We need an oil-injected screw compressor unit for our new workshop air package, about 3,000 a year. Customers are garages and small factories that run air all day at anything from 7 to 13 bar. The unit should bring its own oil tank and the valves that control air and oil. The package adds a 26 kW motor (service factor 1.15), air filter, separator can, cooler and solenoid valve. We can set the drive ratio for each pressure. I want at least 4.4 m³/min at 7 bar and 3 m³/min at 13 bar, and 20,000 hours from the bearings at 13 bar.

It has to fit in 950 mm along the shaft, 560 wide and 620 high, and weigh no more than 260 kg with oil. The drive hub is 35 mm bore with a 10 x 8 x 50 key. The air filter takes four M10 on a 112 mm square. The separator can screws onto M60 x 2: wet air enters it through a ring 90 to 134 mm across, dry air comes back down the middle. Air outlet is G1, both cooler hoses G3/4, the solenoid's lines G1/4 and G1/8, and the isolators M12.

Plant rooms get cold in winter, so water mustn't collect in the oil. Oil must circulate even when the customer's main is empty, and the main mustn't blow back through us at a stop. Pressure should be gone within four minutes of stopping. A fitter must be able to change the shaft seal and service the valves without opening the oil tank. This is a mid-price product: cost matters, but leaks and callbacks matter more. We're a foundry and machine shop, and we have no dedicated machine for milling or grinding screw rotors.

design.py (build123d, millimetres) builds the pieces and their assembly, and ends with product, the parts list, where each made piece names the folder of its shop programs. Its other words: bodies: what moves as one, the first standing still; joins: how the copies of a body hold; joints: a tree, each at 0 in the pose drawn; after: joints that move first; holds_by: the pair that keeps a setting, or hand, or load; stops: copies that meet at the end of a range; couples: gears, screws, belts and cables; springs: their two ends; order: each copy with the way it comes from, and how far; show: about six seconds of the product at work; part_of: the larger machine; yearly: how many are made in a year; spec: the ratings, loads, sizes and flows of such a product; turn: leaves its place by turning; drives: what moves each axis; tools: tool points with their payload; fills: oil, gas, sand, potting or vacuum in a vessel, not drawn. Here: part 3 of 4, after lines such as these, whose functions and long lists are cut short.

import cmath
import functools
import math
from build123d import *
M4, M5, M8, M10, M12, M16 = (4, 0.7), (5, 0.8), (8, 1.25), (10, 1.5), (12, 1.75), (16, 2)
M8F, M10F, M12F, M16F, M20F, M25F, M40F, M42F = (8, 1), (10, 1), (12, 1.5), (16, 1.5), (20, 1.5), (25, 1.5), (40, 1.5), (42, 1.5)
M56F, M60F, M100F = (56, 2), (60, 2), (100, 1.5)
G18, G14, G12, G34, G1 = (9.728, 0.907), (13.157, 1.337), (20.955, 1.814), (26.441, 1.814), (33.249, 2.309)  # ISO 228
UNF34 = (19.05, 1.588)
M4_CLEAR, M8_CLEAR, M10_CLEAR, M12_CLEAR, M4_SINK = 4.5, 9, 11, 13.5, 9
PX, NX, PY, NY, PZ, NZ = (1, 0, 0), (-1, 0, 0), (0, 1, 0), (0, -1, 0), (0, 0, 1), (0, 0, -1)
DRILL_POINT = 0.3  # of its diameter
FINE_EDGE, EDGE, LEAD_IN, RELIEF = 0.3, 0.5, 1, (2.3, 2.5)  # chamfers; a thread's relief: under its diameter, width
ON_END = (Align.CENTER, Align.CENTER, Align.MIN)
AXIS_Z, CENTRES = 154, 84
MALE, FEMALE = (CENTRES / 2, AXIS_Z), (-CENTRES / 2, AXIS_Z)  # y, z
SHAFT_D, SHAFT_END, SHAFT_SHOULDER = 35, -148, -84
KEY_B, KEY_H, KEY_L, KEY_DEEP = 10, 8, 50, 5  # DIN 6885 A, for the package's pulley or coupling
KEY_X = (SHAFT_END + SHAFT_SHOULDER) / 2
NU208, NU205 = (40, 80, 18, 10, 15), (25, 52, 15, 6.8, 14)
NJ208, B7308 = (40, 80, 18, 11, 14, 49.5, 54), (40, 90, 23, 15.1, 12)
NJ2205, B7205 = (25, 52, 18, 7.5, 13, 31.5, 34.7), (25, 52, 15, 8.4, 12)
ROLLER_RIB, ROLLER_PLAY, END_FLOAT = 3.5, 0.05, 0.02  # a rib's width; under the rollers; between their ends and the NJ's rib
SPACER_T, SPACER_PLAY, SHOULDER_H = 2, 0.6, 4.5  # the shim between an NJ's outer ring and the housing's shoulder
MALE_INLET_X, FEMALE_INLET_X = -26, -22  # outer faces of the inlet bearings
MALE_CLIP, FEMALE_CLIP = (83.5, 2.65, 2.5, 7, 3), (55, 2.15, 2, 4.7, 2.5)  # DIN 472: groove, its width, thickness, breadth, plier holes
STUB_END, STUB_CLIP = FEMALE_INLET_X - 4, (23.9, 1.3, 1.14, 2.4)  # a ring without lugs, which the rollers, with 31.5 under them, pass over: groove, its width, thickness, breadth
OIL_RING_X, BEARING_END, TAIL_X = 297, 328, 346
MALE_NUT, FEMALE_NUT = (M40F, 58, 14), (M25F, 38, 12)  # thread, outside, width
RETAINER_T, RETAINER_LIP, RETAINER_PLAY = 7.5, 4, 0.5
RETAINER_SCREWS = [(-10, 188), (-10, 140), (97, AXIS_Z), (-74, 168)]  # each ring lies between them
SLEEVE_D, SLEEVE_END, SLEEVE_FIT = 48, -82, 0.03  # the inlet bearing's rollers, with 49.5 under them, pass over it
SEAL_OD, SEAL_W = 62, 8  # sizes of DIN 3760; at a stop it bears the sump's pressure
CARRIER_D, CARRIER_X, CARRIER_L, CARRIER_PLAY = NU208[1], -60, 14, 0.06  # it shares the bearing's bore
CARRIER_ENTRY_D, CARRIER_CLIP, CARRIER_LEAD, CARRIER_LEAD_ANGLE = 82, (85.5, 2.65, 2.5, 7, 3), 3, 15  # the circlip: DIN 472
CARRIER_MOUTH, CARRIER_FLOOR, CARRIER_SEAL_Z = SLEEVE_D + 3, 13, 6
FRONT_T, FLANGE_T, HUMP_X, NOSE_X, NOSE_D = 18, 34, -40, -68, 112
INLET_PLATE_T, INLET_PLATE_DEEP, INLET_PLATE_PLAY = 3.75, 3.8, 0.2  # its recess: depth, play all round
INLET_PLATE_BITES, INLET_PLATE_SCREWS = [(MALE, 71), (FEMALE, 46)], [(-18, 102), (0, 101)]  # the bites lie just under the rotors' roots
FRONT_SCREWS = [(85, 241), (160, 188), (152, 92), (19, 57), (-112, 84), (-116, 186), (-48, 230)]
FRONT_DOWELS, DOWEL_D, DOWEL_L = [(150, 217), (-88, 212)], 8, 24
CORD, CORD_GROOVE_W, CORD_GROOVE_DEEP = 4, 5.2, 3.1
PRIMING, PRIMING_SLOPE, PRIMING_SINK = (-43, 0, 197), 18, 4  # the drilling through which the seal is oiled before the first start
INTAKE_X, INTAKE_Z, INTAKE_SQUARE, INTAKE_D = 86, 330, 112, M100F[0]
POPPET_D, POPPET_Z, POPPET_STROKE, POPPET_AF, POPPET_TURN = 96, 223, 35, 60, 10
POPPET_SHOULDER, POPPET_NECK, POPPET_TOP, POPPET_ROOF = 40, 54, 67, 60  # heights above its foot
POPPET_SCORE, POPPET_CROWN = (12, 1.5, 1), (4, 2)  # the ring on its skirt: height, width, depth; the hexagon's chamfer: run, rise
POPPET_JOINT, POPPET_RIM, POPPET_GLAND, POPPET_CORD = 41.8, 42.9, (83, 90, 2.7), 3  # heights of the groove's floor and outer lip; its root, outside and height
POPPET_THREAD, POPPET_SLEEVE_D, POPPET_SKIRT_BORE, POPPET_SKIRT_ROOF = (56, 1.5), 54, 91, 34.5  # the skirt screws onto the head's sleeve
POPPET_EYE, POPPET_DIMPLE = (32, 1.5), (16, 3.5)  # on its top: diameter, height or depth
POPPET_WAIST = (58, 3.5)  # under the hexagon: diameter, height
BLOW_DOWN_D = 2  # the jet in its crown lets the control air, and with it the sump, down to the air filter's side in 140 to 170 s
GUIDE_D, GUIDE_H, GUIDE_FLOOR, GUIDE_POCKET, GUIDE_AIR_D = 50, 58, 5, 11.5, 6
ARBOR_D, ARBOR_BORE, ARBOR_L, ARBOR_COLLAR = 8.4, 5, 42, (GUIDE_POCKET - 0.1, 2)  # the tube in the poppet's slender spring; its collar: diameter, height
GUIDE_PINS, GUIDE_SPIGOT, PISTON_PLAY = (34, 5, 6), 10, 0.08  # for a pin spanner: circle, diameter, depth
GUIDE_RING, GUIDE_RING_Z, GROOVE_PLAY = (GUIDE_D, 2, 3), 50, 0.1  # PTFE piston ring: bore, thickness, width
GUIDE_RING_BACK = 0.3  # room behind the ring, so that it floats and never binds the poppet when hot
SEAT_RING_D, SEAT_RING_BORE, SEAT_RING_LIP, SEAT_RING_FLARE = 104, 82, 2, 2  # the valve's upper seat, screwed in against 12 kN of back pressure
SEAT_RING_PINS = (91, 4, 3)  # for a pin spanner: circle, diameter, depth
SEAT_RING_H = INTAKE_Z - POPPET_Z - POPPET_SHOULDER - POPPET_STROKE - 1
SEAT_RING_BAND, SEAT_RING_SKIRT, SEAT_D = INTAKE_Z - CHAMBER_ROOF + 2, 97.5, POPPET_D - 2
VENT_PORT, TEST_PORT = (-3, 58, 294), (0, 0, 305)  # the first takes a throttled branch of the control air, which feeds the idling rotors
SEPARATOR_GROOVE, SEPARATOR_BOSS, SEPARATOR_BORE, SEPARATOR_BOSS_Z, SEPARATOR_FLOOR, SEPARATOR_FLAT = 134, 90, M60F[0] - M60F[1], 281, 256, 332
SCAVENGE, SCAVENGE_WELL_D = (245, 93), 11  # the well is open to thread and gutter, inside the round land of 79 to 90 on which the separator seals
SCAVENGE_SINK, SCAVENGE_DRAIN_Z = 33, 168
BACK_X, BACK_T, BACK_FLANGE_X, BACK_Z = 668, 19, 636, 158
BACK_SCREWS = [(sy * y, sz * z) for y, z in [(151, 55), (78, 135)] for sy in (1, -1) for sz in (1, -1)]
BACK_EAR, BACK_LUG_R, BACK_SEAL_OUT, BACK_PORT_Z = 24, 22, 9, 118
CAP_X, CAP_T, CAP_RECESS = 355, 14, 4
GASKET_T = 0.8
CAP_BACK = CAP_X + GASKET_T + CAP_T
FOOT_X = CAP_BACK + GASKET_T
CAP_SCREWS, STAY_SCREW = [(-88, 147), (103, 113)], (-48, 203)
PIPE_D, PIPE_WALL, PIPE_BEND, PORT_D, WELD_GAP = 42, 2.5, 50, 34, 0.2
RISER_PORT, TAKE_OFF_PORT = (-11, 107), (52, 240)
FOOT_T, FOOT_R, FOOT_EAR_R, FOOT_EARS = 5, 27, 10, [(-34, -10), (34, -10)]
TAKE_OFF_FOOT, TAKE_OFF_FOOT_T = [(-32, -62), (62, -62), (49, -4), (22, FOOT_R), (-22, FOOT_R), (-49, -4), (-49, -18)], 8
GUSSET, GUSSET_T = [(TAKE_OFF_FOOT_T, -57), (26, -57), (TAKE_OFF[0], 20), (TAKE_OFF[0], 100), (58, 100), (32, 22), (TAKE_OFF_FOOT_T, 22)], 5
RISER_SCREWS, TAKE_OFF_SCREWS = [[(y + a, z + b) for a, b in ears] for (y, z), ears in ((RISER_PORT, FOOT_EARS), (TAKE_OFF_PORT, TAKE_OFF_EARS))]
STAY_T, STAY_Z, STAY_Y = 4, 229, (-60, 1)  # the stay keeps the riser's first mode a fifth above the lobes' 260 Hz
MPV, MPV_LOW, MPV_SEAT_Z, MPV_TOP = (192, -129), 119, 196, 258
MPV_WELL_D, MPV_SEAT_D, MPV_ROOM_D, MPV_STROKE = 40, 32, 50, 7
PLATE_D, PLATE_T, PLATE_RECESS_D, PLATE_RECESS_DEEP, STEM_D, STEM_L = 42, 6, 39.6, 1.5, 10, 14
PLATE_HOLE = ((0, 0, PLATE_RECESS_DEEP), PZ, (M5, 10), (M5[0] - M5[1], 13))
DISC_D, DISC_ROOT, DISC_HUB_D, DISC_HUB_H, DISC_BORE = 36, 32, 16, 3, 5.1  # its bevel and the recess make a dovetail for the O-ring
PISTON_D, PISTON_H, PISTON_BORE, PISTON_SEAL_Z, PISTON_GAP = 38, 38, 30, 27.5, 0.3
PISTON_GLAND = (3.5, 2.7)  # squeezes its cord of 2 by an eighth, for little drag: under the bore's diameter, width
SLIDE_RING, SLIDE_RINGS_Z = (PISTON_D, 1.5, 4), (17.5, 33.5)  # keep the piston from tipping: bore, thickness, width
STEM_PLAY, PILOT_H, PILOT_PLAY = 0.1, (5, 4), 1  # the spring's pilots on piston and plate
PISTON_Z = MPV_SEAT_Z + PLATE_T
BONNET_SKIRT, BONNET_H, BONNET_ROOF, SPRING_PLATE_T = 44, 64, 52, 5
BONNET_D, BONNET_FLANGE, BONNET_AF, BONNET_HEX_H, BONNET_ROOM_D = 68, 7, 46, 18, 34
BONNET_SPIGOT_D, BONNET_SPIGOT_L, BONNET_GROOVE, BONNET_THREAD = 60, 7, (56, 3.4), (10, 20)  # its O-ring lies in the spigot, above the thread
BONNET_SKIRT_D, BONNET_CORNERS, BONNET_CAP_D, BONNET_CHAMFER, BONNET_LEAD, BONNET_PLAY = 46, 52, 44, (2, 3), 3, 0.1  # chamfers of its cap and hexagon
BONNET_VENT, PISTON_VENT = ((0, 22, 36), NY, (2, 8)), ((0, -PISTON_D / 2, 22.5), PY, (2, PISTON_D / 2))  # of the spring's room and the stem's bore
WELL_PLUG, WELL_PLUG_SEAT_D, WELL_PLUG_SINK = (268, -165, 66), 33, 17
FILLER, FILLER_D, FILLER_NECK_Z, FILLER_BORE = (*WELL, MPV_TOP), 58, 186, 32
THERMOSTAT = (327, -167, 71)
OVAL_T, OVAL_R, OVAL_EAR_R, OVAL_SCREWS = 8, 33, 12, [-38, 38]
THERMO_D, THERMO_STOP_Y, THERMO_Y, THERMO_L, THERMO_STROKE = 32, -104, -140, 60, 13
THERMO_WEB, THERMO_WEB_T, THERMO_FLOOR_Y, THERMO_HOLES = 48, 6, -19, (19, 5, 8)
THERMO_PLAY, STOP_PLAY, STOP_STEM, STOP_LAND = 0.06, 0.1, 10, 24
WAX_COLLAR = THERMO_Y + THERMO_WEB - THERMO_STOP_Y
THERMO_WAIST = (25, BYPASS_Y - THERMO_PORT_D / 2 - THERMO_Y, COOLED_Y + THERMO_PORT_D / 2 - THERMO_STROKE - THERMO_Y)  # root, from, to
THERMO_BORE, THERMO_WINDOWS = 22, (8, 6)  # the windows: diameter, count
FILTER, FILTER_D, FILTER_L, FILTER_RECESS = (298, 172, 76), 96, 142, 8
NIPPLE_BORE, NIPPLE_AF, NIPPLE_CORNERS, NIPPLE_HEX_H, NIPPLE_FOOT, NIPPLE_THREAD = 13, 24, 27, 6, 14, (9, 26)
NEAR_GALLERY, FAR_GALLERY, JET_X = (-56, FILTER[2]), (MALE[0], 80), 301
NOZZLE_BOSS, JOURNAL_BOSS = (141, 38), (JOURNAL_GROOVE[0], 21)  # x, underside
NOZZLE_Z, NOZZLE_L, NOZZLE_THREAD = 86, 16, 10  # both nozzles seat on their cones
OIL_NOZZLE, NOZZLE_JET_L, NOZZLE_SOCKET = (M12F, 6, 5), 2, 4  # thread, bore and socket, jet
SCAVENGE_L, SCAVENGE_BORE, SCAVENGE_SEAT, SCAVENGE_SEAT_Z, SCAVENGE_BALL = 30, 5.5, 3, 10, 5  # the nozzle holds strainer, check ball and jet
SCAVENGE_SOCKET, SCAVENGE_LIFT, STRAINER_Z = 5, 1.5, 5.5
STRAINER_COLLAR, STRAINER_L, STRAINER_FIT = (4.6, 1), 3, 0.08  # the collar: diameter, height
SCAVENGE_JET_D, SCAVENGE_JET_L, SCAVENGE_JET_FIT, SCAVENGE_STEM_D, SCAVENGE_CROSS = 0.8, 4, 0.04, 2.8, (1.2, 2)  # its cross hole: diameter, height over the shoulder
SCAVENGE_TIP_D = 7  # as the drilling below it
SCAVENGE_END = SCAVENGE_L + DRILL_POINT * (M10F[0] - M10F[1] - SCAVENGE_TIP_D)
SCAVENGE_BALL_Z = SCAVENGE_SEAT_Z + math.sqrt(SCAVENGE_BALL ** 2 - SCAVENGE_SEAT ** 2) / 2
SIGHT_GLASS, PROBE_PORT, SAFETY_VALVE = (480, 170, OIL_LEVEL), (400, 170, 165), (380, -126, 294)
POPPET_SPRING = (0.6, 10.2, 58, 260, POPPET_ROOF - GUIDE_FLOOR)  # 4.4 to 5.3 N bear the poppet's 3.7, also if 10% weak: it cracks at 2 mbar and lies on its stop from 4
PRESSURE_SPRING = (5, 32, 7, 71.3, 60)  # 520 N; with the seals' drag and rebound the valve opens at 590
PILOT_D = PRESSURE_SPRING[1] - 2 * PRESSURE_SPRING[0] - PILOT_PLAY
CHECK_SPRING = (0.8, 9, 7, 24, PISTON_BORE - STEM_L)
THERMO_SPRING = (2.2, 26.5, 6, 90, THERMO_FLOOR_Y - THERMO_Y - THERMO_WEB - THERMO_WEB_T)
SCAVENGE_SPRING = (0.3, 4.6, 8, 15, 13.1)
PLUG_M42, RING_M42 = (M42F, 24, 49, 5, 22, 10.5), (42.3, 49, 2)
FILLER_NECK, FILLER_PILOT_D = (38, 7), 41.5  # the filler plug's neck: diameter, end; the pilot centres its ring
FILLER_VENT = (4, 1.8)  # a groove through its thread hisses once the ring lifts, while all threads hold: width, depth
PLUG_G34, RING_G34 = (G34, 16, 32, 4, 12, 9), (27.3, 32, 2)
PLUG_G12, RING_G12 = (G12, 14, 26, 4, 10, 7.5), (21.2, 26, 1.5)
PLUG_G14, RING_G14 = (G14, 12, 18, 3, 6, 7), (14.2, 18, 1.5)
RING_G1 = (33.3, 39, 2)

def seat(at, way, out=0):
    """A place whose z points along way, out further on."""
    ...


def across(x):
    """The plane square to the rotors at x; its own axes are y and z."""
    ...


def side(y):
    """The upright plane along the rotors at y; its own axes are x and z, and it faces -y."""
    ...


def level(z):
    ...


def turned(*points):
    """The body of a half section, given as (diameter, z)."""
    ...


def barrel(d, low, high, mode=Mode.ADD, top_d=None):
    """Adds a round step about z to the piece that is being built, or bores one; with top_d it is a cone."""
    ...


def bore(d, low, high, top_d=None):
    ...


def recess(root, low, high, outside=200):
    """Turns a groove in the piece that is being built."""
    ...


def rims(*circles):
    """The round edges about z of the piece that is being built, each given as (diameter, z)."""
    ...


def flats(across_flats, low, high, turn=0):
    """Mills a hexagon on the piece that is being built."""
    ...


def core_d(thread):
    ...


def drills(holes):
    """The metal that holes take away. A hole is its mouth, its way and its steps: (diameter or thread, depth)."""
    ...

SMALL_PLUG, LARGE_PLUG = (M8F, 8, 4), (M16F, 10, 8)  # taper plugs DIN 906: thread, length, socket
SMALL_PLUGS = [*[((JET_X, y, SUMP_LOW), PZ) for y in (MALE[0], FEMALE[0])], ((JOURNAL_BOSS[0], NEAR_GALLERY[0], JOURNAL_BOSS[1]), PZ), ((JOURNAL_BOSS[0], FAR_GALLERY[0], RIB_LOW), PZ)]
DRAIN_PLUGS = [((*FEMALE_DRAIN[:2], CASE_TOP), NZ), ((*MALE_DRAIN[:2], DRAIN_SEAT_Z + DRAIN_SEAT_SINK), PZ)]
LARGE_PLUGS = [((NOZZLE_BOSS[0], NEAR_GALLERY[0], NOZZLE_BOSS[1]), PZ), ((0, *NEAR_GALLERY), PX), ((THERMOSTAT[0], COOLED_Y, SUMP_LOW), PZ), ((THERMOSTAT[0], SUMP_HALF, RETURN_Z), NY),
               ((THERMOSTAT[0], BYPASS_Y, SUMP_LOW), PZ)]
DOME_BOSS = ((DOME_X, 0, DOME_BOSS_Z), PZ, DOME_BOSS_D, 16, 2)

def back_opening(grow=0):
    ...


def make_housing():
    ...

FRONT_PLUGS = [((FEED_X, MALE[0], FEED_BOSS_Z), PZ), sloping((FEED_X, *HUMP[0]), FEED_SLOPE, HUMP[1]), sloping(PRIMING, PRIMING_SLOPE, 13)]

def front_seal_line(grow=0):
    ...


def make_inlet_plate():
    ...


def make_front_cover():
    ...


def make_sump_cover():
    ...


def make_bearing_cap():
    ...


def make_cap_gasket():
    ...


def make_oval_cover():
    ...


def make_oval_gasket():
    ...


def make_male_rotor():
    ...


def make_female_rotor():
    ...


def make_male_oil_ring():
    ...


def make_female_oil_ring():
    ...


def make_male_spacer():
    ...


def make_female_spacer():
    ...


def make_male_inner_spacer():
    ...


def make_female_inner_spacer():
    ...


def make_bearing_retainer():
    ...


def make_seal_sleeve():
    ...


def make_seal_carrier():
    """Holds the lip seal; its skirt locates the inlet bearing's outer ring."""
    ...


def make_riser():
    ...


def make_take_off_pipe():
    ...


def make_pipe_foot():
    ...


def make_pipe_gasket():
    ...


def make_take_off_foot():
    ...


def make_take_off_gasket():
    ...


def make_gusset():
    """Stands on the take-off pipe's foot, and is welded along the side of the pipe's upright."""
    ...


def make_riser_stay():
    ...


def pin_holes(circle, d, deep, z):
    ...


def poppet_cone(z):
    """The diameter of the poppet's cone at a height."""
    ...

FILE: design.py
def make_poppet():
    """The head, with the sleeve that slides on the guide."""
    neck, (root, _, gland), (run, rise), major = poppet_cone(POPPET_NECK), POPPET_GLAND, POPPET_CROWN, POPPET_THREAD[0]
    (eye, eye_h), (dimple, dimple_deep), (waist, waist_h), lip = POPPET_EYE, POPPET_DIMPLE, POPPET_WAIST, POPPET_JOINT + gland
    with BuildPart() as poppet:
        barrel(POPPET_SLEEVE_D, 0, POPPET_SKIRT_ROOF - LEAD_IN)
        barrel(POPPET_SLEEVE_D, POPPET_SKIRT_ROOF - LEAD_IN, POPPET_SKIRT_ROOF, top_d=major)
        barrel(major, POPPET_SKIRT_ROOF, POPPET_JOINT)
        recess(POPPET_SLEEVE_D, POPPET_JOINT - RELIEF[1], POPPET_JOINT)
        barrel(root, POPPET_JOINT, lip)
        barrel(poppet_cone(lip), lip, POPPET_NECK, top_d=neck)
        barrel(neck, POPPET_NECK, POPPET_TOP - rise)
        barrel(neck, POPPET_TOP - rise, POPPET_TOP, top_d=neck - 2 * run)
        barrel(eye, POPPET_TOP, POPPET_TOP + eye_h, top_d=eye - 2 * LEAD_IN)
        bore(dimple, POPPET_TOP + eye_h - dimple_deep, POPPET_TOP + eye_h, top_d=dimple + 2 * LEAD_IN)
        bore(GUIDE_D, 0, POPPET_ROOF)
        bore(GUIDE_POCKET, POPPET_ROOF, POPPET_ROOF + ARBOR_COLLAR[1])
        chamfer(rims((GUIDE_D, 0)), LEAD_IN)
        recess(waist, POPPET_NECK, POPPET_NECK + waist_h)
        flats(POPPET_AF, POPPET_NECK, POPPET_TOP, POPPET_TURN)
        bore(BLOW_DOWN_D, POPPET_ROOF, POPPET_TOP)
    return poppet.part


def make_poppet_skirt():
    score_z, score_w, score_deep = POPPET_SCORE
    with BuildPart() as skirt:
        barrel(POPPET_D, 0, POPPET_SHOULDER)
        barrel(POPPET_D, POPPET_SHOULDER, POPPET_RIM, top_d=poppet_cone(POPPET_RIM))
        bore(POPPET_GLAND[1], POPPET_JOINT, POPPET_RIM)
        bore(POPPET_SKIRT_BORE, 0, POPPET_SKIRT_ROOF)
        bore(POPPET_THREAD[0], POPPET_SKIRT_ROOF, POPPET_JOINT)
        chamfer(rims((POPPET_D, 0)), LEAD_IN)
        recess(POPPET_D - 2 * score_deep, score_z, score_z + score_w)
    return skirt.part


def make_spring_arbor():
    """Keeps the poppet's spring straight above the guide, and leads the control air to the jet. The spring holds its collar in the poppet's roof."""
    collar, high = ARBOR_COLLAR
    with BuildPart() as arbor:
        barrel(collar, 0, high)
        barrel(ARBOR_D, -ARBOR_L, 0)
        chamfer(rims((ARBOR_D, -ARBOR_L)), LEAD_IN)
        bore(ARBOR_BORE, -ARBOR_L, high)
    return arbor.part


def ring_groove(ring, z, back=0):
    """Root and ends of the groove for a PTFE ring."""
    outside, thick, wide = ring
    return outside - 2 * (thick + back), z - (wide + GROOVE_PLAY) / 2, z + (wide + GROOVE_PLAY) / 2


def make_poppet_guide():
    d = GUIDE_D - PISTON_PLAY
    with BuildPart() as guide:
        barrel(d, 0, GUIDE_H)
        barrel(M16F[0], -GUIDE_SPIGOT, 0)
        chamfer(rims((d, GUIDE_H), (M16F[0], -GUIDE_SPIGOT)), LEAD_IN)
        recess(M16F[0] - RELIEF[0], -RELIEF[1], 0)
        recess(*ring_groove(GUIDE_RING, GUIDE_RING_Z, GUIDE_RING_BACK))
        bore(GUIDE_POCKET, GUIDE_FLOOR, GUIDE_H)
        bore(GUIDE_AIR_D, -GUIDE_SPIGOT, GUIDE_FLOOR)
        add(drills(pin_holes(*GUIDE_PINS, GUIDE_H)), mode=Mode.SUBTRACT)
    return guide.part


def make_seat_ring():
    foot = -SEAT_RING_H
    with BuildPart() as ring:
        barrel(SEAT_RING_D, -SEAT_RING_LIP, 0)
        barrel(INTAKE_D, -SEAT_RING_BAND, -SEAT_RING_LIP)
        chamfer(rims((INTAKE_D, -SEAT_RING_BAND)), (INTAKE_D - SEAT_RING_SKIRT) / 2)
        recess(INTAKE_D - RELIEF[0], -SEAT_RING_LIP - RELIEF[1], -SEAT_RING_LIP)
        barrel(SEAT_RING_SKIRT, foot, -SEAT_RING_BAND)
        bore(SEAT_RING_BORE, foot, 0)
        bore(SEAT_RING_BORE, -SEAT_RING_FLARE, 0, top_d=SEAT_RING_BORE + SEAT_RING_FLARE)
        chamfer(rims((SEAT_RING_BORE, foot)), (SEAT_D - SEAT_RING_BORE) / 2)  # the seat
        add(drills(pin_holes(*SEAT_RING_PINS, 0)), mode=Mode.SUBTRACT)
    return ring.part


def make_bonnet():
    major, stop, shoulder = M56F[0], PISTON_Z + PISTON_H + MPV_STROKE - MPV_TOP, BONNET_FLANGE + BONNET_HEX_H
    (root, wide), (start, end), (cap_edge, hex_edge), relief = BONNET_GROOVE, BONNET_THREAD, BONNET_CHAMFER, 1.5 * M56F[1]
    with BuildPart() as bonnet:
        barrel(BONNET_D, 0, BONNET_FLANGE)
        barrel(BONNET_CORNERS, BONNET_FLANGE, shoulder - hex_edge)
        barrel(BONNET_CORNERS, shoulder - hex_edge, shoulder, top_d=BONNET_CAP_D)
        barrel(BONNET_CAP_D, shoulder, BONNET_H)
        chamfer(rims((BONNET_D, BONNET_FLANGE)), LEAD_IN)
        chamfer(rims((BONNET_CAP_D, BONNET_H)), cap_edge)
        flats(BONNET_AF, BONNET_FLANGE, shoulder)
        # spigot, thread and skirt
        barrel(BONNET_SPIGOT_D - BONNET_PLAY, -BONNET_SPIGOT_L, 0)
        recess(root, -(BONNET_SPIGOT_L + wide) / 2, -(BONNET_SPIGOT_L - wide) / 2)
        barrel(major, -end, -BONNET_SPIGOT_L)
        chamfer(rims((major, -end)), relief / 2)
        recess(major - relief, -start, -BONNET_SPIGOT_L)
        barrel(BONNET_SKIRT_D, -BONNET_SKIRT, -end)
        # the piston's bore, the spring's room and the adjusting screw's thread
        bore(PISTON_D, -BONNET_SKIRT, stop)
        bore(PISTON_D + 2 * LEAD_IN, -BONNET_SKIRT, BONNET_LEAD - BONNET_SKIRT, top_d=PISTON_D)
        bore(BONNET_ROOM_D, stop, BONNET_ROOF)
        bore(M10[0], BONNET_ROOF, BONNET_H)
        add(drills([BONNET_VENT]), mode=Mode.SUBTRACT)
    return bonnet.part


def make_pressure_piston():
    d = PISTON_D - PISTON_GAP
    with BuildPart() as piston:
        barrel(d, 0, PISTON_H)
        chamfer(rims((d, 0), (d, PISTON_H)), EDGE)
        barrel(PILOT_D, PISTON_H, PISTON_H + PILOT_H[0])
        recess(PISTON_D - PISTON_GLAND[0], PISTON_SEAL_Z - PISTON_GLAND[1] / 2, PISTON_SEAL_Z + PISTON_GLAND[1] / 2)
        for z in SLIDE_RINGS_Z:
            recess(*ring_groove(SLIDE_RING, z))
        bore(STEM_D, 0, PISTON_BORE)
        add(drills([PISTON_VENT]), mode=Mode.SUBTRACT)
    return piston.part


def make_check_plate():
    with BuildPart() as plate:
        barrel(PLATE_D, 0, PLATE_T)
        chamfer(rims((PLATE_D, PLATE_T)), LEAD_IN)
        barrel(STEM_D - STEM_PLAY, PLATE_T, PLATE_T + STEM_L)
        bore(PLATE_RECESS_D, 0, PLATE_RECESS_DEEP)
        add(drills([PLATE_HOLE]), mode=Mode.SUBTRACT)
    return plate.part


def make_check_disc():
    with BuildPart() as disc:
        barrel(DISC_HUB_D, -DISC_HUB_H, 0)
        barrel(DISC_D, 0, FINE_EDGE)
        barrel(DISC_D, FINE_EDGE, PLATE_RECESS_DEEP, top_d=DISC_ROOT)
        bore(DISC_BORE, -DISC_HUB_H, PLATE_RECESS_DEEP)
    return disc.part


def make_spring_plate():
    with BuildPart() as plate:
        barrel(PRESSURE_SPRING[1] + PILOT_PLAY, 0, SPRING_PLATE_T)
        barrel(PILOT_D, -PILOT_H[1], 0)
    return plate.part


def thermostat_holes():
    """The windows in the sleeve's waist, and the holes round the wax in its web."""
    (root, start, end), (window, windows), (circle, hole, count) = THERMO_WAIST, THERMO_WINDOWS, THERMO_HOLES
    ways, places = [[Vector(PX).rotate(Axis.Z, 360 * k / n) for k in range(n)] for n in (windows, count)]
    return [*[(tuple(Vector(0, 0, (start + end) / 2) - way * root / 2), tuple(way), (window, root - THERMO_BORE)) for way in ways],
            *[(tuple(Vector(0, 0, THERMO_WEB + THERMO_WEB_T) + way * circle / 2), NZ, (hole, THERMO_WEB_T + 2)) for way in places]]


def thermostat_blank():
    d = THERMO_D - THERMO_PLAY
    with BuildPart() as sleeve:
        barrel(d, 0, THERMO_L)
        chamfer(rims((d, 0), (d, THERMO_L)), FINE_EDGE)
        recess(*THERMO_WAIST)
        bore(THERMO_BORE, 0, THERMO_WEB)
        bore(M10F[0], THERMO_WEB, THERMO_WEB + THERMO_WEB_T)
        bore(THERMO_SPRING[1] + PILOT_PLAY, THERMO_WEB + THERMO_WEB_T, THERMO_L)
    return sleeve.part


def make_thermostat_sleeve():
    with BuildPart() as sleeve:
        add(thermostat_blank())
        add(drills(thermostat_holes()), mode=Mode.SUBTRACT)
    return sleeve.part


def make_thermostat_stop():
    """Its stem reaches into the sleeve, and the wax element's pin pushes against it."""
    d, length = THERMO_D - STOP_PLAY, THERMO_STOP_Y - THERMOSTAT[1] + GASKET_T
    with BuildPart() as stop:
        barrel(d, 0, STOP_LAND)
        barrel(STOP_STEM, STOP_LAND, length)
        chamfer(rims((d, 0), (d, STOP_LAND), (STOP_STEM, length)), EDGE)
    return stop.part


def nozzle_body(size, length, tip_d):
    """Thread and nose of the nozzle that is being built; it seats on the drill's cone. Gives the place of its tip."""
    nose = core_d(size) - EDGE
    edge, tip = [length + DRILL_POINT * (core_d(size) - across_cone) for across_cone in (nose, tip_d)]
    barrel(size[0], 0, NOZZLE_THREAD - LEAD_IN)
    chamfer(rims((size[0], 0)), LEAD_IN)
    barrel(size[0], NOZZLE_THREAD - LEAD_IN, NOZZLE_THREAD, top_d=nose)
    barrel(nose, NOZZLE_THREAD, edge)
    barrel(nose, edge, tip, top_d=tip_d)
    return tip


def make_oil_nozzle():
    size, inside, jet = OIL_NOZZLE
    with BuildPart() as nozzle:
        tip = nozzle_body(size, NOZZLE_L, inside)
        add(drills([((0, 0, 0), PZ, (inside, tip - NOZZLE_JET_L - DRILL_POINT * (inside - jet)), (jet, tip))]), mode=Mode.SUBTRACT)
        with BuildSketch():
            RegularPolygon(inside / 2, 6, major_radius=False)
        extrude(amount=NOZZLE_SOCKET, mode=Mode.SUBTRACT)
    return nozzle.part


def make_scavenge_nozzle():
    """From the top: socket, strainer, the seat of the check ball, and the bore for ball, spring and jet."""
    with BuildPart() as nozzle:
        nozzle_body(M10F, SCAVENGE_L, SCAVENGE_TIP_D)
        bore(SCAVENGE_SOCKET, 0, STRAINER_Z)
        bore(SCAVENGE_SEAT, 0, SCAVENGE_SEAT_Z)
        bore(SCAVENGE_BORE, SCAVENGE_SEAT_Z, SCAVENGE_END)
        with BuildSketch():
            RegularPolygon(SCAVENGE_SOCKET / 2, 6, major_radius=False)
        extrude(amount=NOZZLE_SOCKET, mode=Mode.SUBTRACT)
    return nozzle.part


def make_scavenge_jet():
    """Closes the nozzle and meters the oil; its stem guides the spring and stops the ball."""
    d, (cross, over) = SCAVENGE_BORE + SCAVENGE_JET_FIT, SCAVENGE_CROSS
    with BuildPart() as jet:
        barrel(d, 0, SCAVENGE_JET_L)
        chamfer(rims((d, SCAVENGE_JET_L)), FINE_EDGE)
        barrel(SCAVENGE_STEM_D, SCAVENGE_JET_L, SCAVENGE_END - SCAVENGE_BALL_Z - SCAVENGE_BALL / 2 - SCAVENGE_LIFT)
        add(drills([((0, 0, 0), PZ, (SCAVENGE_JET_D, SCAVENGE_JET_L + over))]), mode=Mode.SUBTRACT)
        with Locations(seat((0, 0, SCAVENGE_JET_L + over), PX)):
            Cylinder(cross / 2, d, mode=Mode.SUBTRACT)
    return jet.part


def make_filter_nipple():
    start, end = NIPPLE_THREAD
    with BuildPart() as nipple:
        barrel(NIPPLE_CORNERS, 0, NIPPLE_HEX_H)
        flats(NIPPLE_AF, 0, NIPPLE_HEX_H)
        barrel(M20F[0], -NIPPLE_FOOT, 0)
        barrel(UNF34[0], NIPPLE_HEX_H, end)
        chamfer(rims((M20F[0], -NIPPLE_FOOT), (UNF34[0], end)), LEAD_IN)
        recess(M20F[0] - RELIEF[0], -RELIEF[1], 0)
        recess(UNF34[0] - RELIEF[0], NIPPLE_HEX_H, start)
        bore(NIPPLE_BORE, -NIPPLE_FOOT, end)
    return nipple.part


def make_filler_plug():
    ((d, _), length, collar, high, socket, deep), (neck, neck_end), (vent, vent_deep) = PLUG_M42, FILLER_NECK, FILLER_VENT
    with BuildPart() as plug:
        barrel(collar, 0, high)
        barrel(FILLER_PILOT_D, -RING_M42[2], 0)
        barrel(neck, -neck_end, -RING_M42[2])
        barrel(d, -length, -neck_end)
        chamfer(rims((collar, high)), EDGE)
        chamfer(rims((d, -length)), LEAD_IN)
        with BuildSketch(level(high)):
            RegularPolygon(socket / 2, 6, major_radius=False)
        extrude(amount=-deep, mode=Mode.SUBTRACT)
        with Locations((0, (d + vent) / 2 - vent_deep)):
            bore(vent, -length, -neck_end)
    return plug.part


def coil(wire, outside, coils, free, fitted):
    with BuildPart() as spring:
        with BuildSketch():
            Circle(outside / 2)
            Circle(outside / 2 - wire, mode=Mode.SUBTRACT)
        extrude(amount=fitted)
    return spring.part


def make_poppet_spring():
    return coil(*POPPET_SPRING)


def make_pressure_spring():
    return coil(*PRESSURE_SPRING)


def make_check_spring():
    return coil(*CHECK_SPRING)


def make_scavenge_spring():
    return coil(*SCAVENGE_SPRING)


def make_thermostat_spring():
    return coil(*THERMO_SPRING)


# ---------------------------------------------------------------- bought parts

def roller_outer_ring(bore, outside, wide, roller, count):
    with BuildPart() as ring:
        Cylinder(outside / 2, wide, align=ON_END)
        chamfer(ring.edges().filter_by(GeomType.CIRCLE), 1)
        Cylinder((bore + outside) / 4 + roller / 2 + ROLLER_PLAY, 3 * wide, mode=Mode.SUBTRACT)
    return ring.part


def roller_inner_ring(bore, outside, wide, roller, count):
    mean = (bore + outside) / 4
    with BuildPart() as ring:
        Cylinder(mean - 0.3 * roller, wide, align=ON_END)
        with Locations((0, 0, wide / 2)):
            Cylinder(mean + 0.12 * roller, 0.9 * wide)  # the cage
            with PolarLocations(mean, count):
                Cylinder(roller / 2, 0.66 * wide)
        Cylinder(bore / 2, 3 * wide, mode=Mode.SUBTRACT)
    return ring.part


def ribbed_outer_ring(inside, outside, wide, roller, count, track, rib):
    """The outer ring of an NJ bearing, which keeps rollers and cage between its ribs."""
    mean = track + roller + 2 * ROLLER_PLAY
    with BuildPart() as ring:
        barrel(outside, 0, wide)
        chamfer(ring.edges().filter_by(GeomType.CIRCLE), 1)
        bore(mean, 0, wide)  # inside the cage
        for low in (0, wide - ROLLER_RIB / 2):
            bore(mean + 0.65 * roller, low, low + ROLLER_RIB / 2)
        with Locations((0, 0, wide / 2)):
            with PolarLocations(mean / 2, count):
                Cylinder(roller / 2, wide - 2 * ROLLER_RIB)
    return ring.part


def ribbed_inner_ring(inside, outside, wide, roller, count, track, rib):
    """The inner ring of an NJ bearing, with its rib at the rotor's side."""
    with BuildPart() as ring:
        barrel(rib, 0, ROLLER_RIB - END_FLOAT)
        barrel(track, 0, wide)
        chamfer(rims((track, wide)), EDGE)
        bore(inside, 0, wide)
    return ring.part


def ball_outer_ring(bore, outside, wide, ball, count):
    mean = (bore + outside) / 4
    with BuildPart() as ring:
        with BuildSketch(Plane.XZ):  # a high shoulder at the back, relieved at the front
            Polygon((mean + 0.2 * ball, 0), (outside / 2, 0), (outside / 2, wide), (mean + 0.47 * ball, wide), (mean + 0.47 * ball, wide / 2), (mean + 0.2 * ball, wide / 2), align=None)
            with Locations((mean, wide / 2)):
                Circle(0.52 * ball, mode=Mode.SUBTRACT)
        revolve(axis=Axis.Z)
        chamfer(ring.edges().filter_by(GeomType.CIRCLE).group_by(SortBy.RADIUS)[-1], 1)
    return ring.part


def ball_inner_ring(bore, outside, wide, ball, count):
    mean = (bore + outside) / 4
    with BuildPart() as ring:
        with BuildSketch(Plane.XZ):
            Polygon((bore / 2, 0), (mean - 0.3 * ball, 0), (mean - 0.3 * ball, wide), (bore / 2, wide), align=None)
            with Locations((mean, wide / 2)):  # the cage
                Rectangle(0.24 * ball, 0.86 * wide)
        revolve(axis=Axis.Z)
        with Locations((0, 0, wide / 2)):
            with PolarLocations(mean, count):
                Sphere(ball / 2)
    return ring.part


def shaft_nut(size, outside, wide):
    with BuildPart() as nut:
        add(turned((size[0], 0), (outside - 6, 0), (outside, 3), (outside, wide), (size[0], wide)))
        with PolarLocations(outside / 2, 4):
            Box(5, 6, 3 * wide, mode=Mode.SUBTRACT)
    return nut.part


def make_key():
    with BuildPart() as key:
        with BuildSketch():
            SlotOverall(KEY_L, KEY_B)
        extrude(amount=KEY_H)
        chamfer(key.faces().sort_by(Axis.Z)[0].edges() + key.faces().sort_by(Axis.Z)[-1].edges(), 0.5)
    return key.part


def make_shaft_seal():
    room = SEAL_OD - SLEEVE_D
    case = [(0.93, 0), (1, 0.1), (1, 0.9), (0.93, 1), (0.76, 1), (0.72, 0.95), (0.72, 0.28)]
    lips = [(0.3, 0.28), (0.25, 0.42), (0.4, 0.6), (0.36, 0.88), (0.23, 0.95), (0, 0.72), (0.205, 0.28), (0, 0.1), (0, 0.04), (0.22, 0)]
    with BuildPart() as seal:
        add(turned(*[(SLEEVE_D + a * room, b * SEAL_W) for a, b in case], *[(SLEEVE_D + 2 * a * SEAL_W, b * SEAL_W) for a, b in lips]))
    return seal.part


def bore_circlip(groove, slot, thick, broad, hole):
    outer, gap = groove / 2, groove / 8
    with BuildPart() as ring:
        with BuildSketch():
            Circle(outer)
            with Locations((0, -0.2 * broad)):
                Circle(outer - 0.8 * broad, mode=Mode.SUBTRACT)
            with Locations(*[(way * (gap / 2 + 1.2 * hole), 0.8 * broad - outer) for way in (-1, 1)]):
                Circle(1.1 * hole)
                Circle(hole / 2, mode=Mode.SUBTRACT)
            Rectangle(gap, groove, align=(Align.CENTER, Align.MAX), mode=Mode.SUBTRACT)
        extrude(amount=thick)
    return ring.part


def spiral_ring(groove, slot, thick, broad):
    with BuildPart() as ring:
        with BuildSketch():
            Circle(groove / 2 + broad)
            Circle(groove / 2, mode=Mode.SUBTRACT)
            Rectangle(broad, groove, align=(Align.CENTER, Align.MAX), mode=Mode.SUBTRACT)
        extrude(amount=thick)
    return ring.part


def o_ring(bore, cord):
    with BuildPart() as ring:
        Torus((bore + cord) / 2, cord / 2)
    return ring.part


def laid_o_ring(outline):
    """An O-ring as it lies along a shaped groove."""
    path = (across(0) * outline).wire()
    with BuildPart() as ring:
        with BuildSketch(Plane(path @ 0, z_dir=path % 0)):
            Circle(CORD / 2)
        sweep(path=path)
    return ring.part

def cap_screw(size, length):
    """ISO 4762."""
    d = size[0]
    head, socket = {8: (13, 6), 10: (16, 8), 12: (18, 10)}[d]
    with BuildPart() as screw:
        add(turned((0, -length), (d - 1.2, -length), (d, 0.6 - length), (d, 0), (head, 0), (head, 0.9 * d), (head - 0.18 * d, d), (0, d)))
        with BuildSketch(level(d)):
            RegularPolygon(socket / 2, 6, major_radius=False)
        extrude(amount=-0.55 * d, mode=Mode.SUBTRACT)
    return screw.part


def make_disc_screw():
    """ISO 7380."""
    d, length = M5[0], 12
    with BuildPart() as screw:
        add(turned((0, -length), (d - 1.2, -length), (d, 0.6 - length), (d, 0), (9.5, 0), (9.5, 0.41), (8.6, 1.1), (3.8, 2.75), (0, 2.75)))
        with BuildSketch(level(2.75)):
            RegularPolygon(3 / 2, 6, major_radius=False)
        extrude(amount=-1.6, mode=Mode.SUBTRACT)
    return screw.part


def make_inlet_plate_screw():
    """ISO 10642."""
    d, length = M4[0], 10
    with BuildPart() as screw:
        add(turned((0, -length), (d - 0.8, -length), (d, 0.4 - length), (d, (d - M4_SINK) / 2), (M4_SINK, 0), (0, 0)))
        with BuildSketch():
            RegularPolygon(2.5 / 2, 6, major_radius=False)
        extrude(amount=-1.5, mode=Mode.SUBTRACT)
    return screw.part


def headless(size, length, socket):
    """Taper plug DIN 906 or set screw ISO 4026."""
    with BuildPart() as screw:
        add(turned((0, -length), (size[0] - 1.2, -length), (size[0], 0.6 - length), (size[0], 0), (0, 0)))
        with BuildSketch():
            RegularPolygon(socket / 2, 6, major_radius=False)
        extrude(amount=-4, mode=Mode.SUBTRACT)
    return screw.part


def screw_plug(size, length, collar, high, socket, deep):
    d, pitch = size
    with BuildPart() as plug:
        add(turned((0, -length), (d - 1.4 * pitch, -length), (d, 0.7 * pitch - length), (d, -1.5 * pitch), (d - 1.6 * pitch, -1.5 * pitch), (d - 1.6 * pitch, 0), (collar, 0), (collar, high - 0.5), (collar - 1, high), (0, high)))
        with BuildSketch(level(high)):
            RegularPolygon(socket / 2, 6, major_radius=False)
        extrude(amount=-deep, mode=Mode.SUBTRACT)
    return plug.part


def sealing_ring(bore, outside, thick):
    with BuildPart() as ring:
        add(turned((bore, 0), (outside, 0), (outside, thick), (bore, thick)))
    return ring.part


def split_ring(outside, thick, wide):
    """A PTFE piston or slide ring, with its gap."""
    with BuildPart() as ring:
        barrel(outside, -wide / 2, wide / 2)
        bore(outside - 2 * thick, -wide / 2, wide / 2)
        Box(thick, outside, 2 * wide, align=(Align.CENTER, Align.MAX, Align.CENTER), mode=Mode.SUBTRACT)
    return ring.part


def make_scavenge_ball():
    with BuildPart() as ball:
        Sphere(SCAVENGE_BALL / 2)
    return ball.part


def make_scavenge_strainer():
    collar, high = STRAINER_COLLAR
    with BuildPart() as strainer:
        barrel(collar, -high, 0)
        barrel(SCAVENGE_SEAT + STRAINER_FIT, 0, STRAINER_L)
        bore(SCAVENGE_SEAT - EDGE, EDGE - high, STRAINER_L)
        with HexLocations(0.3, 3, 3):  # its mesh
            Cylinder(0.2, 3 * high, mode=Mode.SUBTRACT)
    return strainer.part


def make_dowel():
    with BuildPart() as dowel:
        Cylinder(DOWEL_D / 2, DOWEL_L, align=ON_END)
        chamfer(dowel.edges().filter_by(GeomType.CIRCLE), 0.8)
    return dowel.part


def make_lock_nut():
    with BuildPart() as nut:
        with BuildSketch():
            RegularPolygon(16 / 2, 6, major_radius=False)
            Circle(M10[0] / 2, mode=Mode.SUBTRACT)
        extrude(amount=5)
    return nut.part


def make_wax_element():
    with BuildPart() as element:
        add(turned((4.05, 0), (8, 0), (8, WAX_COLLAR - 4), (13, WAX_COLLAR - 4), (13, WAX_COLLAR), (M10F[0], WAX_COLLAR), (M10F[0], WAX_COLLAR + 7), (8.6, WAX_COLLAR + 7),
                   (8.6, WAX_COLLAR + 29), (7, WAX_COLLAR + 30), (0, WAX_COLLAR + 30), (0, 22), (4.05, 22)))
    return element.part


def make_wax_pin():
    with BuildPart() as pin:
        Cylinder(2, 22, align=ON_END)
    return pin.part


def make_oil_filter():
    with BuildPart() as can:
        add(turned((UNF34[0], 3), (62, 3), (62, 0), (71, 0), (71, 3), (FILTER_D, 3), (FILTER_D, 9), (FILTER_D - 3, 10), (FILTER_D - 3, FILTER_L - 8), (FILTER_D - 8, FILTER_L - 2), (FILTER_D - 20, FILTER_L), (0, FILTER_L),
                   (0, FILTER_L - 3), (FILTER_D - 20, FILTER_L - 3), (FILTER_D - 6, FILTER_L - 10), (FILTER_D - 6, 7), (26, 7), (26, 15), (UNF34[0], 15)))
        with PolarLocations(22, 8):
            Cylinder(3, 16, mode=Mode.SUBTRACT)
    return can.part


def hex_body(size, length, spanner, high, *top):
    """A fitting: thread, hexagon and what is turned above it."""
    d, corners = size[0], spanner * 1.12
    with BuildPart() as body:
        add(turned((0, -length), (d - 2, -length), (d, 1 - length), (d, 0), (spanner - 1, 0), (corners, 1.5), (corners, high - 1.5), (spanner - 1, high), *top))
        flats(spanner, 0, high)
    return body.part


def make_safety_valve():
    with BuildPart() as valve:
        add(hex_body(G12, 14, 27, 12, (23, 12), (23, 48), (17, 51), (17, 53), (20, 53), (20, 62), (18, 63), (0, 63)))
        add(drills([((0, 0, -14), PZ, (10, 24)), ((-12, 0, 20), PX, (8, 24)), ((0, -12, 20), PY, (8, 24))]), mode=Mode.SUBTRACT)
    return valve.part


def make_sight_glass():
    with BuildPart() as body:
        add(hex_body(G1, 14, 41, 9, (0, 9)))
        add(drills([((0, 0, 9), NZ, (25, 1), (28, 6), (24, 23))]), mode=Mode.SUBTRACT)
    return body.part


def make_sight_window():
    with BuildPart() as window:
        with BuildSketch(level(3)):
            Circle(14)
        extrude(amount=5)
    return window.part


# ---------------------------------------------------------------- assembly

BIG_PLUGS = [DOME_BOSS[:2], (FILLER, PZ)]
WELL_PLUG_SEAT = ((WELL_PLUG[0], WELL_PLUG[1] + WELL_PLUG_SINK, WELL_PLUG[2]), NY)
DRAIN_SEAT = ((BACK_X + BACK_T, 0, BACK_Z - BACK_PORT_Z), PX)
SMALL_PORTS = [((BACK_X + BACK_T, 0, BACK_Z + BACK_PORT_Z), PX), (PROBE_PORT, PY), (TEST_PORT, NX)]
POPPET_AT, SPRING_PLATE_Z = (INTAKE_X, 0, POPPET_Z), PISTON_Z + PISTON_H + PRESSURE_SPRING[4]
ADJUSTER_L = 25


def scavenge_at(deep):
    return *SCAVENGE, SEPARATOR_BOSS_Z - SCAVENGE_SINK - deep


def thermostat_at(y):
    return THERMOSTAT[0], y, THERMOSTAT[2]


if __name__ == "__main__":
    male_inlet, female_inlet = seat((MALE_INLET_X, *MALE), PX), seat((FEMALE_INLET_X, *FEMALE), PX)
    male_rollers, female_rollers = seat((OIL_RING_X - NJ208[2], *MALE), PX), seat((OIL_RING_X - NJ2205[2], *FEMALE), PX)
    male_balls, female_balls = seat((BEARING_END - B7308[2], *MALE), PX), seat((BEARING_END - B7205[2], *FEMALE), PX)
    oval = Pos(THERMOSTAT) * Rot(90, 0, 0)
    sump_screw, take_off_screw, plate_screw = cap_screw(M12, 40), cap_screw(M10, 40), make_inlet_plate_screw()
    cover_screw, cap_short, cap_long, oval_screw, retainer_screw = cap_screw(M12, 35), cap_screw(M10, 30), cap_screw(M10, 35), cap_screw(M10, 25), cap_screw(M8, 20)
    slide_ring, gusset = split_ring(*SLIDE_RING), make_gusset()
    dowel, small_plug, large_plug = make_dowel(), headless(*SMALL_PLUG), headless(*LARGE_PLUG)
    big_plug, big_ring, port_plug, port_ring, half_ring = make_filler_plug(), sealing_ring(*RING_M42), screw_plug(*PLUG_G14), sealing_ring(*RING_G14), sealing_ring(*RING_G12)

    assembly = Compound(children=[
        make_housing(),  # Housing-1
        Pos(0, *MALE) * make_male_rotor(),  # Male rotor-1
        Pos(0, *FEMALE) * make_female_rotor(),  # Female rotor-1
        Pos(KEY_X, MALE[0] - SHAFT_D / 2 + KEY_DEEP, AXIS_Z) * Rot(90, 0, 0) * make_key(),  # Key-1
        male_inlet * roller_outer_ring(*NU208),  # Male roller outer ring-1
        male_rollers * ribbed_outer_ring(*NJ208),  # Male discharge roller outer ring-1
        male_inlet * roller_inner_ring(*NU208),  # Male roller inner ring-1
        male_rollers * ribbed_inner_ring(*NJ208),  # Male discharge roller inner ring-1
        female_inlet * roller_outer_ring(*NU205),  # Female roller outer ring-1
        female_rollers * ribbed_outer_ring(*NJ2205),  # Female discharge roller outer ring-1
        female_inlet * roller_inner_ring(*NU205),  # Female roller inner ring-1
        female_rollers * ribbed_inner_ring(*NJ2205),  # Female discharge roller inner ring-1
        male_balls * ball_outer_ring(*B7308),  # Male thrust outer ring-1
        male_balls * ball_inner_ring(*B7308),  # Male thrust inner ring-1
        female_balls * ball_outer_ring(*B7205),  # Female thrust outer ring-1
        female_balls * ball_inner_ring(*B7205),  # Female thrust inner ring-1
        seat((OIL_RING_X, *MALE), PX) * make_male_oil_ring(),  # Male oil ring-1
        seat((OIL_RING_X, *FEMALE), PX) * make_female_oil_ring(),  # Female oil ring-1
        male_rollers * Pos(0, 0, -SPACER_T) * make_male_spacer(),  # Male spacer-1
        female_rollers * Pos(0, 0, -SPACER_T) * make_female_spacer(),  # Female spacer-1
        seat((OIL_RING_X, *MALE), PX) * make_male_inner_spacer(),  # Male inner spacer-1
        seat((OIL_RING_X, *FEMALE), PX) * make_female_inner_spacer(),  # Female inner spacer-1
        seat((BEARING_END, *MALE), PX) * shaft_nut(*MALE_NUT),  # Male rotor nut-1
        seat((BEARING_END, *FEMALE), PX) * shaft_nut(*FEMALE_NUT),  # Female rotor nut-1
        Pos(BEARING_END, 0, 0) * make_bearing_retainer(),  # Bearing retainer-1
        *[seat((BEARING_END + RETAINER_T, *at), PX) * retainer_screw for at in RETAINER_SCREWS],  # Retainer screw

        make_front_cover(),  # Front cover-1
        Pos(CORD / 2 - CORD_GROOVE_DEEP, 0, 0) * laid_o_ring(front_seal_line()),  # Front cover seal-1
        Pos(-INLET_PLATE_DEEP, 0, 0) * make_inlet_plate(),  # Inlet plate-1
        *[seat((INLET_PLATE_T - INLET_PLATE_DEEP, *at), PX) * plate_screw for at in INLET_PLATE_SCREWS],  # Inlet plate screw
        *[seat((-DOWEL_L / 2, *at), PX) * dowel for at in FRONT_DOWELS],  # Dowel
        *[seat((-FRONT_T, *at), NX) * cover_screw for at in FRONT_SCREWS],  # Front cover screw
        seat((SLEEVE_END, *MALE), PX) * make_seal_sleeve(),  # Seal sleeve-1
        seat((CARRIER_X, *MALE), PX) * make_seal_carrier(),  # Seal carrier-1
        seat((CARRIER_X + CARRIER_SEAL_Z, *MALE), PX) * o_ring(75, 3),  # Carrier seal-1
        seat((CARRIER_X + CARRIER_FLOOR, *MALE), PX) * make_shaft_seal(),  # Shaft seal-1
        Location(across(MALE_INLET_X + NU208[2])) * Pos(MALE) * bore_circlip(*MALE_CLIP),  # Male circlip-1
        Location(across(CARRIER_X - CARRIER_CLIP[2])) * Pos(MALE) * bore_circlip(*CARRIER_CLIP),  # Carrier circlip-1
        Location(across(FEMALE_INLET_X + NU205[2])) * Pos(FEMALE) * bore_circlip(*FEMALE_CLIP),  # Female circlip-1
        seat((FEMALE_INLET_X, *FEMALE), NX) * spiral_ring(*STUB_CLIP),  # Stub circlip-1

        Pos(CAP_X, 0, 0) * make_cap_gasket(),  # Cap gasket-1
        Pos(CAP_X + GASKET_T, 0, 0) * make_bearing_cap(),  # Bearing cap-1
        *[seat((CAP_BACK, *at), PX) * cap_short for at in CAP_SCREWS],  # Cap screw
        Pos(CAP_BACK, *RISER_PORT) * make_pipe_gasket(),  # Pipe gasket-1
        Pos(FOOT_X, *RISER_PORT) * make_riser(),  # Riser-1
        Pos(FOOT_X, *RISER_PORT) * make_pipe_foot(),  # Pipe foot-1
        Pos(CAP_BACK, 0, 0) * make_riser_stay(),  # Riser stay-1
        *[seat((FOOT_X + FOOT_T, *at), PX) * cap_long for at in RISER_SCREWS],  # Pipe screw
        seat((CAP_BACK + STAY_T, *STAY_SCREW), PX) * cap_long,  # Pipe screw-3
        Pos(CAP_BACK, *TAKE_OFF_PORT) * make_take_off_gasket(),  # Take off gasket-1
        Pos(FOOT_X, *TAKE_OFF_PORT) * make_take_off_pipe(),  # Take off pipe-1
        Pos(FOOT_X, *TAKE_OFF_PORT) * make_take_off_foot(),  # Take off foot-1
        *[Pos(FOOT_X, *TAKE_OFF_PORT) * Location(side(y)) * gusset for y in (-PIPE_D / 2, PIPE_D / 2 + GUSSET_T)],  # Gusset
        *[seat((FOOT_X + TAKE_OFF_FOOT_T, *at), PX) * take_off_screw for at in TAKE_OFF_SCREWS],  # Take off screw

        Pos(BACK_X, 0, BACK_Z) * make_sump_cover(),  # Sump cover-1
        Pos(BACK_X + CORD_GROOVE_DEEP - CORD / 2, 0, BACK_Z) * laid_o_ring(back_opening(BACK_SEAL_OUT)),  # Sump cover seal-1
        *[seat((BACK_X + BACK_T, y, BACK_Z + z), PX) * sump_screw for y, z in BACK_SCREWS],  # Sump cover screw

        Pos(POPPET_AT) * make_poppet_guide(),  # Poppet guide-1
        seat(POPPET_AT, PZ, GUIDE_RING_Z) * split_ring(*GUIDE_RING),  # Guide ring-1
        seat(POPPET_AT, PZ, GUIDE_FLOOR) * make_poppet_spring(),  # Poppet spring-1
        seat(POPPET_AT, PZ, POPPET_ROOF) * make_spring_arbor(),  # Spring arbor-1
        Pos(POPPET_AT) * make_poppet(),  # Poppet-1
        seat(POPPET_AT, PZ, POPPET_JOINT + POPPET_GLAND[2] / 2) * o_ring(POPPET_GLAND[1] - 2 * POPPET_CORD, POPPET_CORD),  # Poppet seal-1
        Pos(POPPET_AT) * make_poppet_skirt(),  # Poppet skirt-1
        Pos(INTAKE_X, 0, INTAKE_Z) * make_seat_ring(),  # Seat ring-1

        Pos(*MPV, MPV_SEAT_Z) * make_check_plate(),  # Check plate-1
        Pos(*MPV, MPV_SEAT_Z + 0.5) * o_ring(35, 2),  # Check seal-1
        Pos(*MPV, MPV_SEAT_Z) * make_check_disc(),  # Check disc-1
        seat((*MPV, MPV_SEAT_Z), NZ, DISC_HUB_H) * make_disc_screw(),  # Disc screw-1
        Pos(*MPV, PISTON_Z + STEM_L) * make_check_spring(),  # Check spring-1
        Pos(*MPV, PISTON_Z) * make_pressure_piston(),  # Pressure piston-1
        Pos(*MPV, PISTON_Z + PISTON_SEAL_Z) * o_ring(34, 2),  # Piston seal-1
        *[Pos(*MPV, PISTON_Z + z) * slide_ring for z in SLIDE_RINGS_Z],  # Slide ring
        Pos(*MPV, PISTON_Z + PISTON_H) * make_pressure_spring(),  # Pressure spring-1
        Pos(*MPV, SPRING_PLATE_Z) * make_spring_plate(),  # Spring plate-1
        Pos(*MPV, MPV_TOP) * make_bonnet(),  # Bonnet-1
        Pos(*MPV, MPV_TOP - BONNET_SPIGOT_L / 2) * o_ring(55.5, 2.5),  # Bonnet seal-1
        Pos(*MPV, SPRING_PLATE_Z + SPRING_PLATE_T + ADJUSTER_L) * headless(M10, ADJUSTER_L, 5),  # Adjusting screw-1
        Pos(*MPV, MPV_TOP + BONNET_H) * make_lock_nut(),  # Lock nut-1

        seat(thermostat_at(THERMO_FLOOR_Y), NY) * make_thermostat_spring(),  # Thermostat spring-1
        seat(thermostat_at(THERMO_Y), PY) * make_thermostat_sleeve(),  # Thermostat sleeve-1
        seat(thermostat_at(THERMO_STOP_Y), PY) * make_wax_element(),  # Wax element-1
        seat(thermostat_at(THERMO_STOP_Y), PY) * make_wax_pin(),  # Wax pin-1
        seat(THERMOSTAT, PY, -GASKET_T) * make_thermostat_stop(),  # Thermostat stop-1
        oval * make_oval_gasket(),  # Oval gasket-1
        oval * Pos(0, 0, GASKET_T) * make_oval_cover(),  # Oval cover-1
        *[oval * Pos(0, z, GASKET_T + OVAL_T) * oval_screw for z in OVAL_SCREWS],  # Oval cover screw

        seat(FILTER, PY, -FILTER_RECESS) * make_filter_nipple(),  # Filter nipple-1
        seat(FILTER, PY) * make_oil_filter(),  # Oil filter-1
        Pos(NOZZLE_BOSS[0], NEAR_GALLERY[0], NOZZLE_Z) * make_oil_nozzle(),  # Oil nozzle-1
        seat(scavenge_at(0), NZ) * make_scavenge_nozzle(),  # Scavenge nozzle-1
        seat(scavenge_at(STRAINER_Z), NZ) * make_scavenge_strainer(),  # Scavenge strainer-1
        Pos(scavenge_at(SCAVENGE_BALL_Z)) * make_scavenge_ball(),  # Scavenge ball-1
        Pos(scavenge_at(SCAVENGE_END - SCAVENGE_JET_L)) * make_scavenge_spring(),  # Scavenge spring-1
        Pos(scavenge_at(SCAVENGE_END)) * make_scavenge_jet(),  # Scavenge jet-1
        *[seat(at, -Vector(way)) * small_plug for at, way in SMALL_PLUGS + FRONT_PLUGS[:2]],  # Jet plug
        seat(FRONT_PLUGS[2][0], -Vector(FRONT_PLUGS[2][1]), -PRIMING_SINK) * small_plug,  # Jet plug-7
        seat(DRAIN_PLUGS[0][0], PZ) * small_plug,  # Jet plug-8
        seat(DRAIN_PLUGS[1][0], NZ) * small_plug,  # Jet plug-9
        *[seat(at, -Vector(way), out) * large_plug for (at, way), out in zip(LARGE_PLUGS, (0, -0.5, 0, -3, 0))],  # Gallery plug
        *[seat(*port) * big_ring for port in BIG_PLUGS],  # Filler ring
        *[seat(*port, RING_M42[2]) * big_plug for port in BIG_PLUGS],  # Filler plug
        seat(*WELL_PLUG_SEAT) * sealing_ring(*RING_G34),  # Well ring-1
        seat(*WELL_PLUG_SEAT, RING_G34[2]) * screw_plug(*PLUG_G34),  # Well plug-1
        *[seat(*port) * half_ring for port in (DRAIN_SEAT, (SAFETY_VALVE, PZ))],  # Drain ring
        seat(*DRAIN_SEAT, RING_G12[2]) * screw_plug(*PLUG_G12),  # Drain plug-1
        seat(SAFETY_VALVE, PZ, RING_G12[2]) * make_safety_valve(),  # Safety valve-1
        *[seat(*port) * port_ring for port in SMALL_PORTS],  # Port ring
        *[seat(*port, RING_G14[2]) * port_plug for port in SMALL_PORTS[:2]],  # Port plug
        seat(*SMALL_PORTS[2], RING_G14[2]) * port_plug,  # Brass plug-1
        seat(SIGHT_GLASS, PY) * sealing_ring(*RING_G1),  # Sight glass ring-1
        seat(SIGHT_GLASS, PY, RING_G1[2]) * make_sight_glass(),  # Sight glass-1
        seat(SIGHT_GLASS, PY, RING_G1[2]) * make_sight_window(),  # Sight window-1
    ])
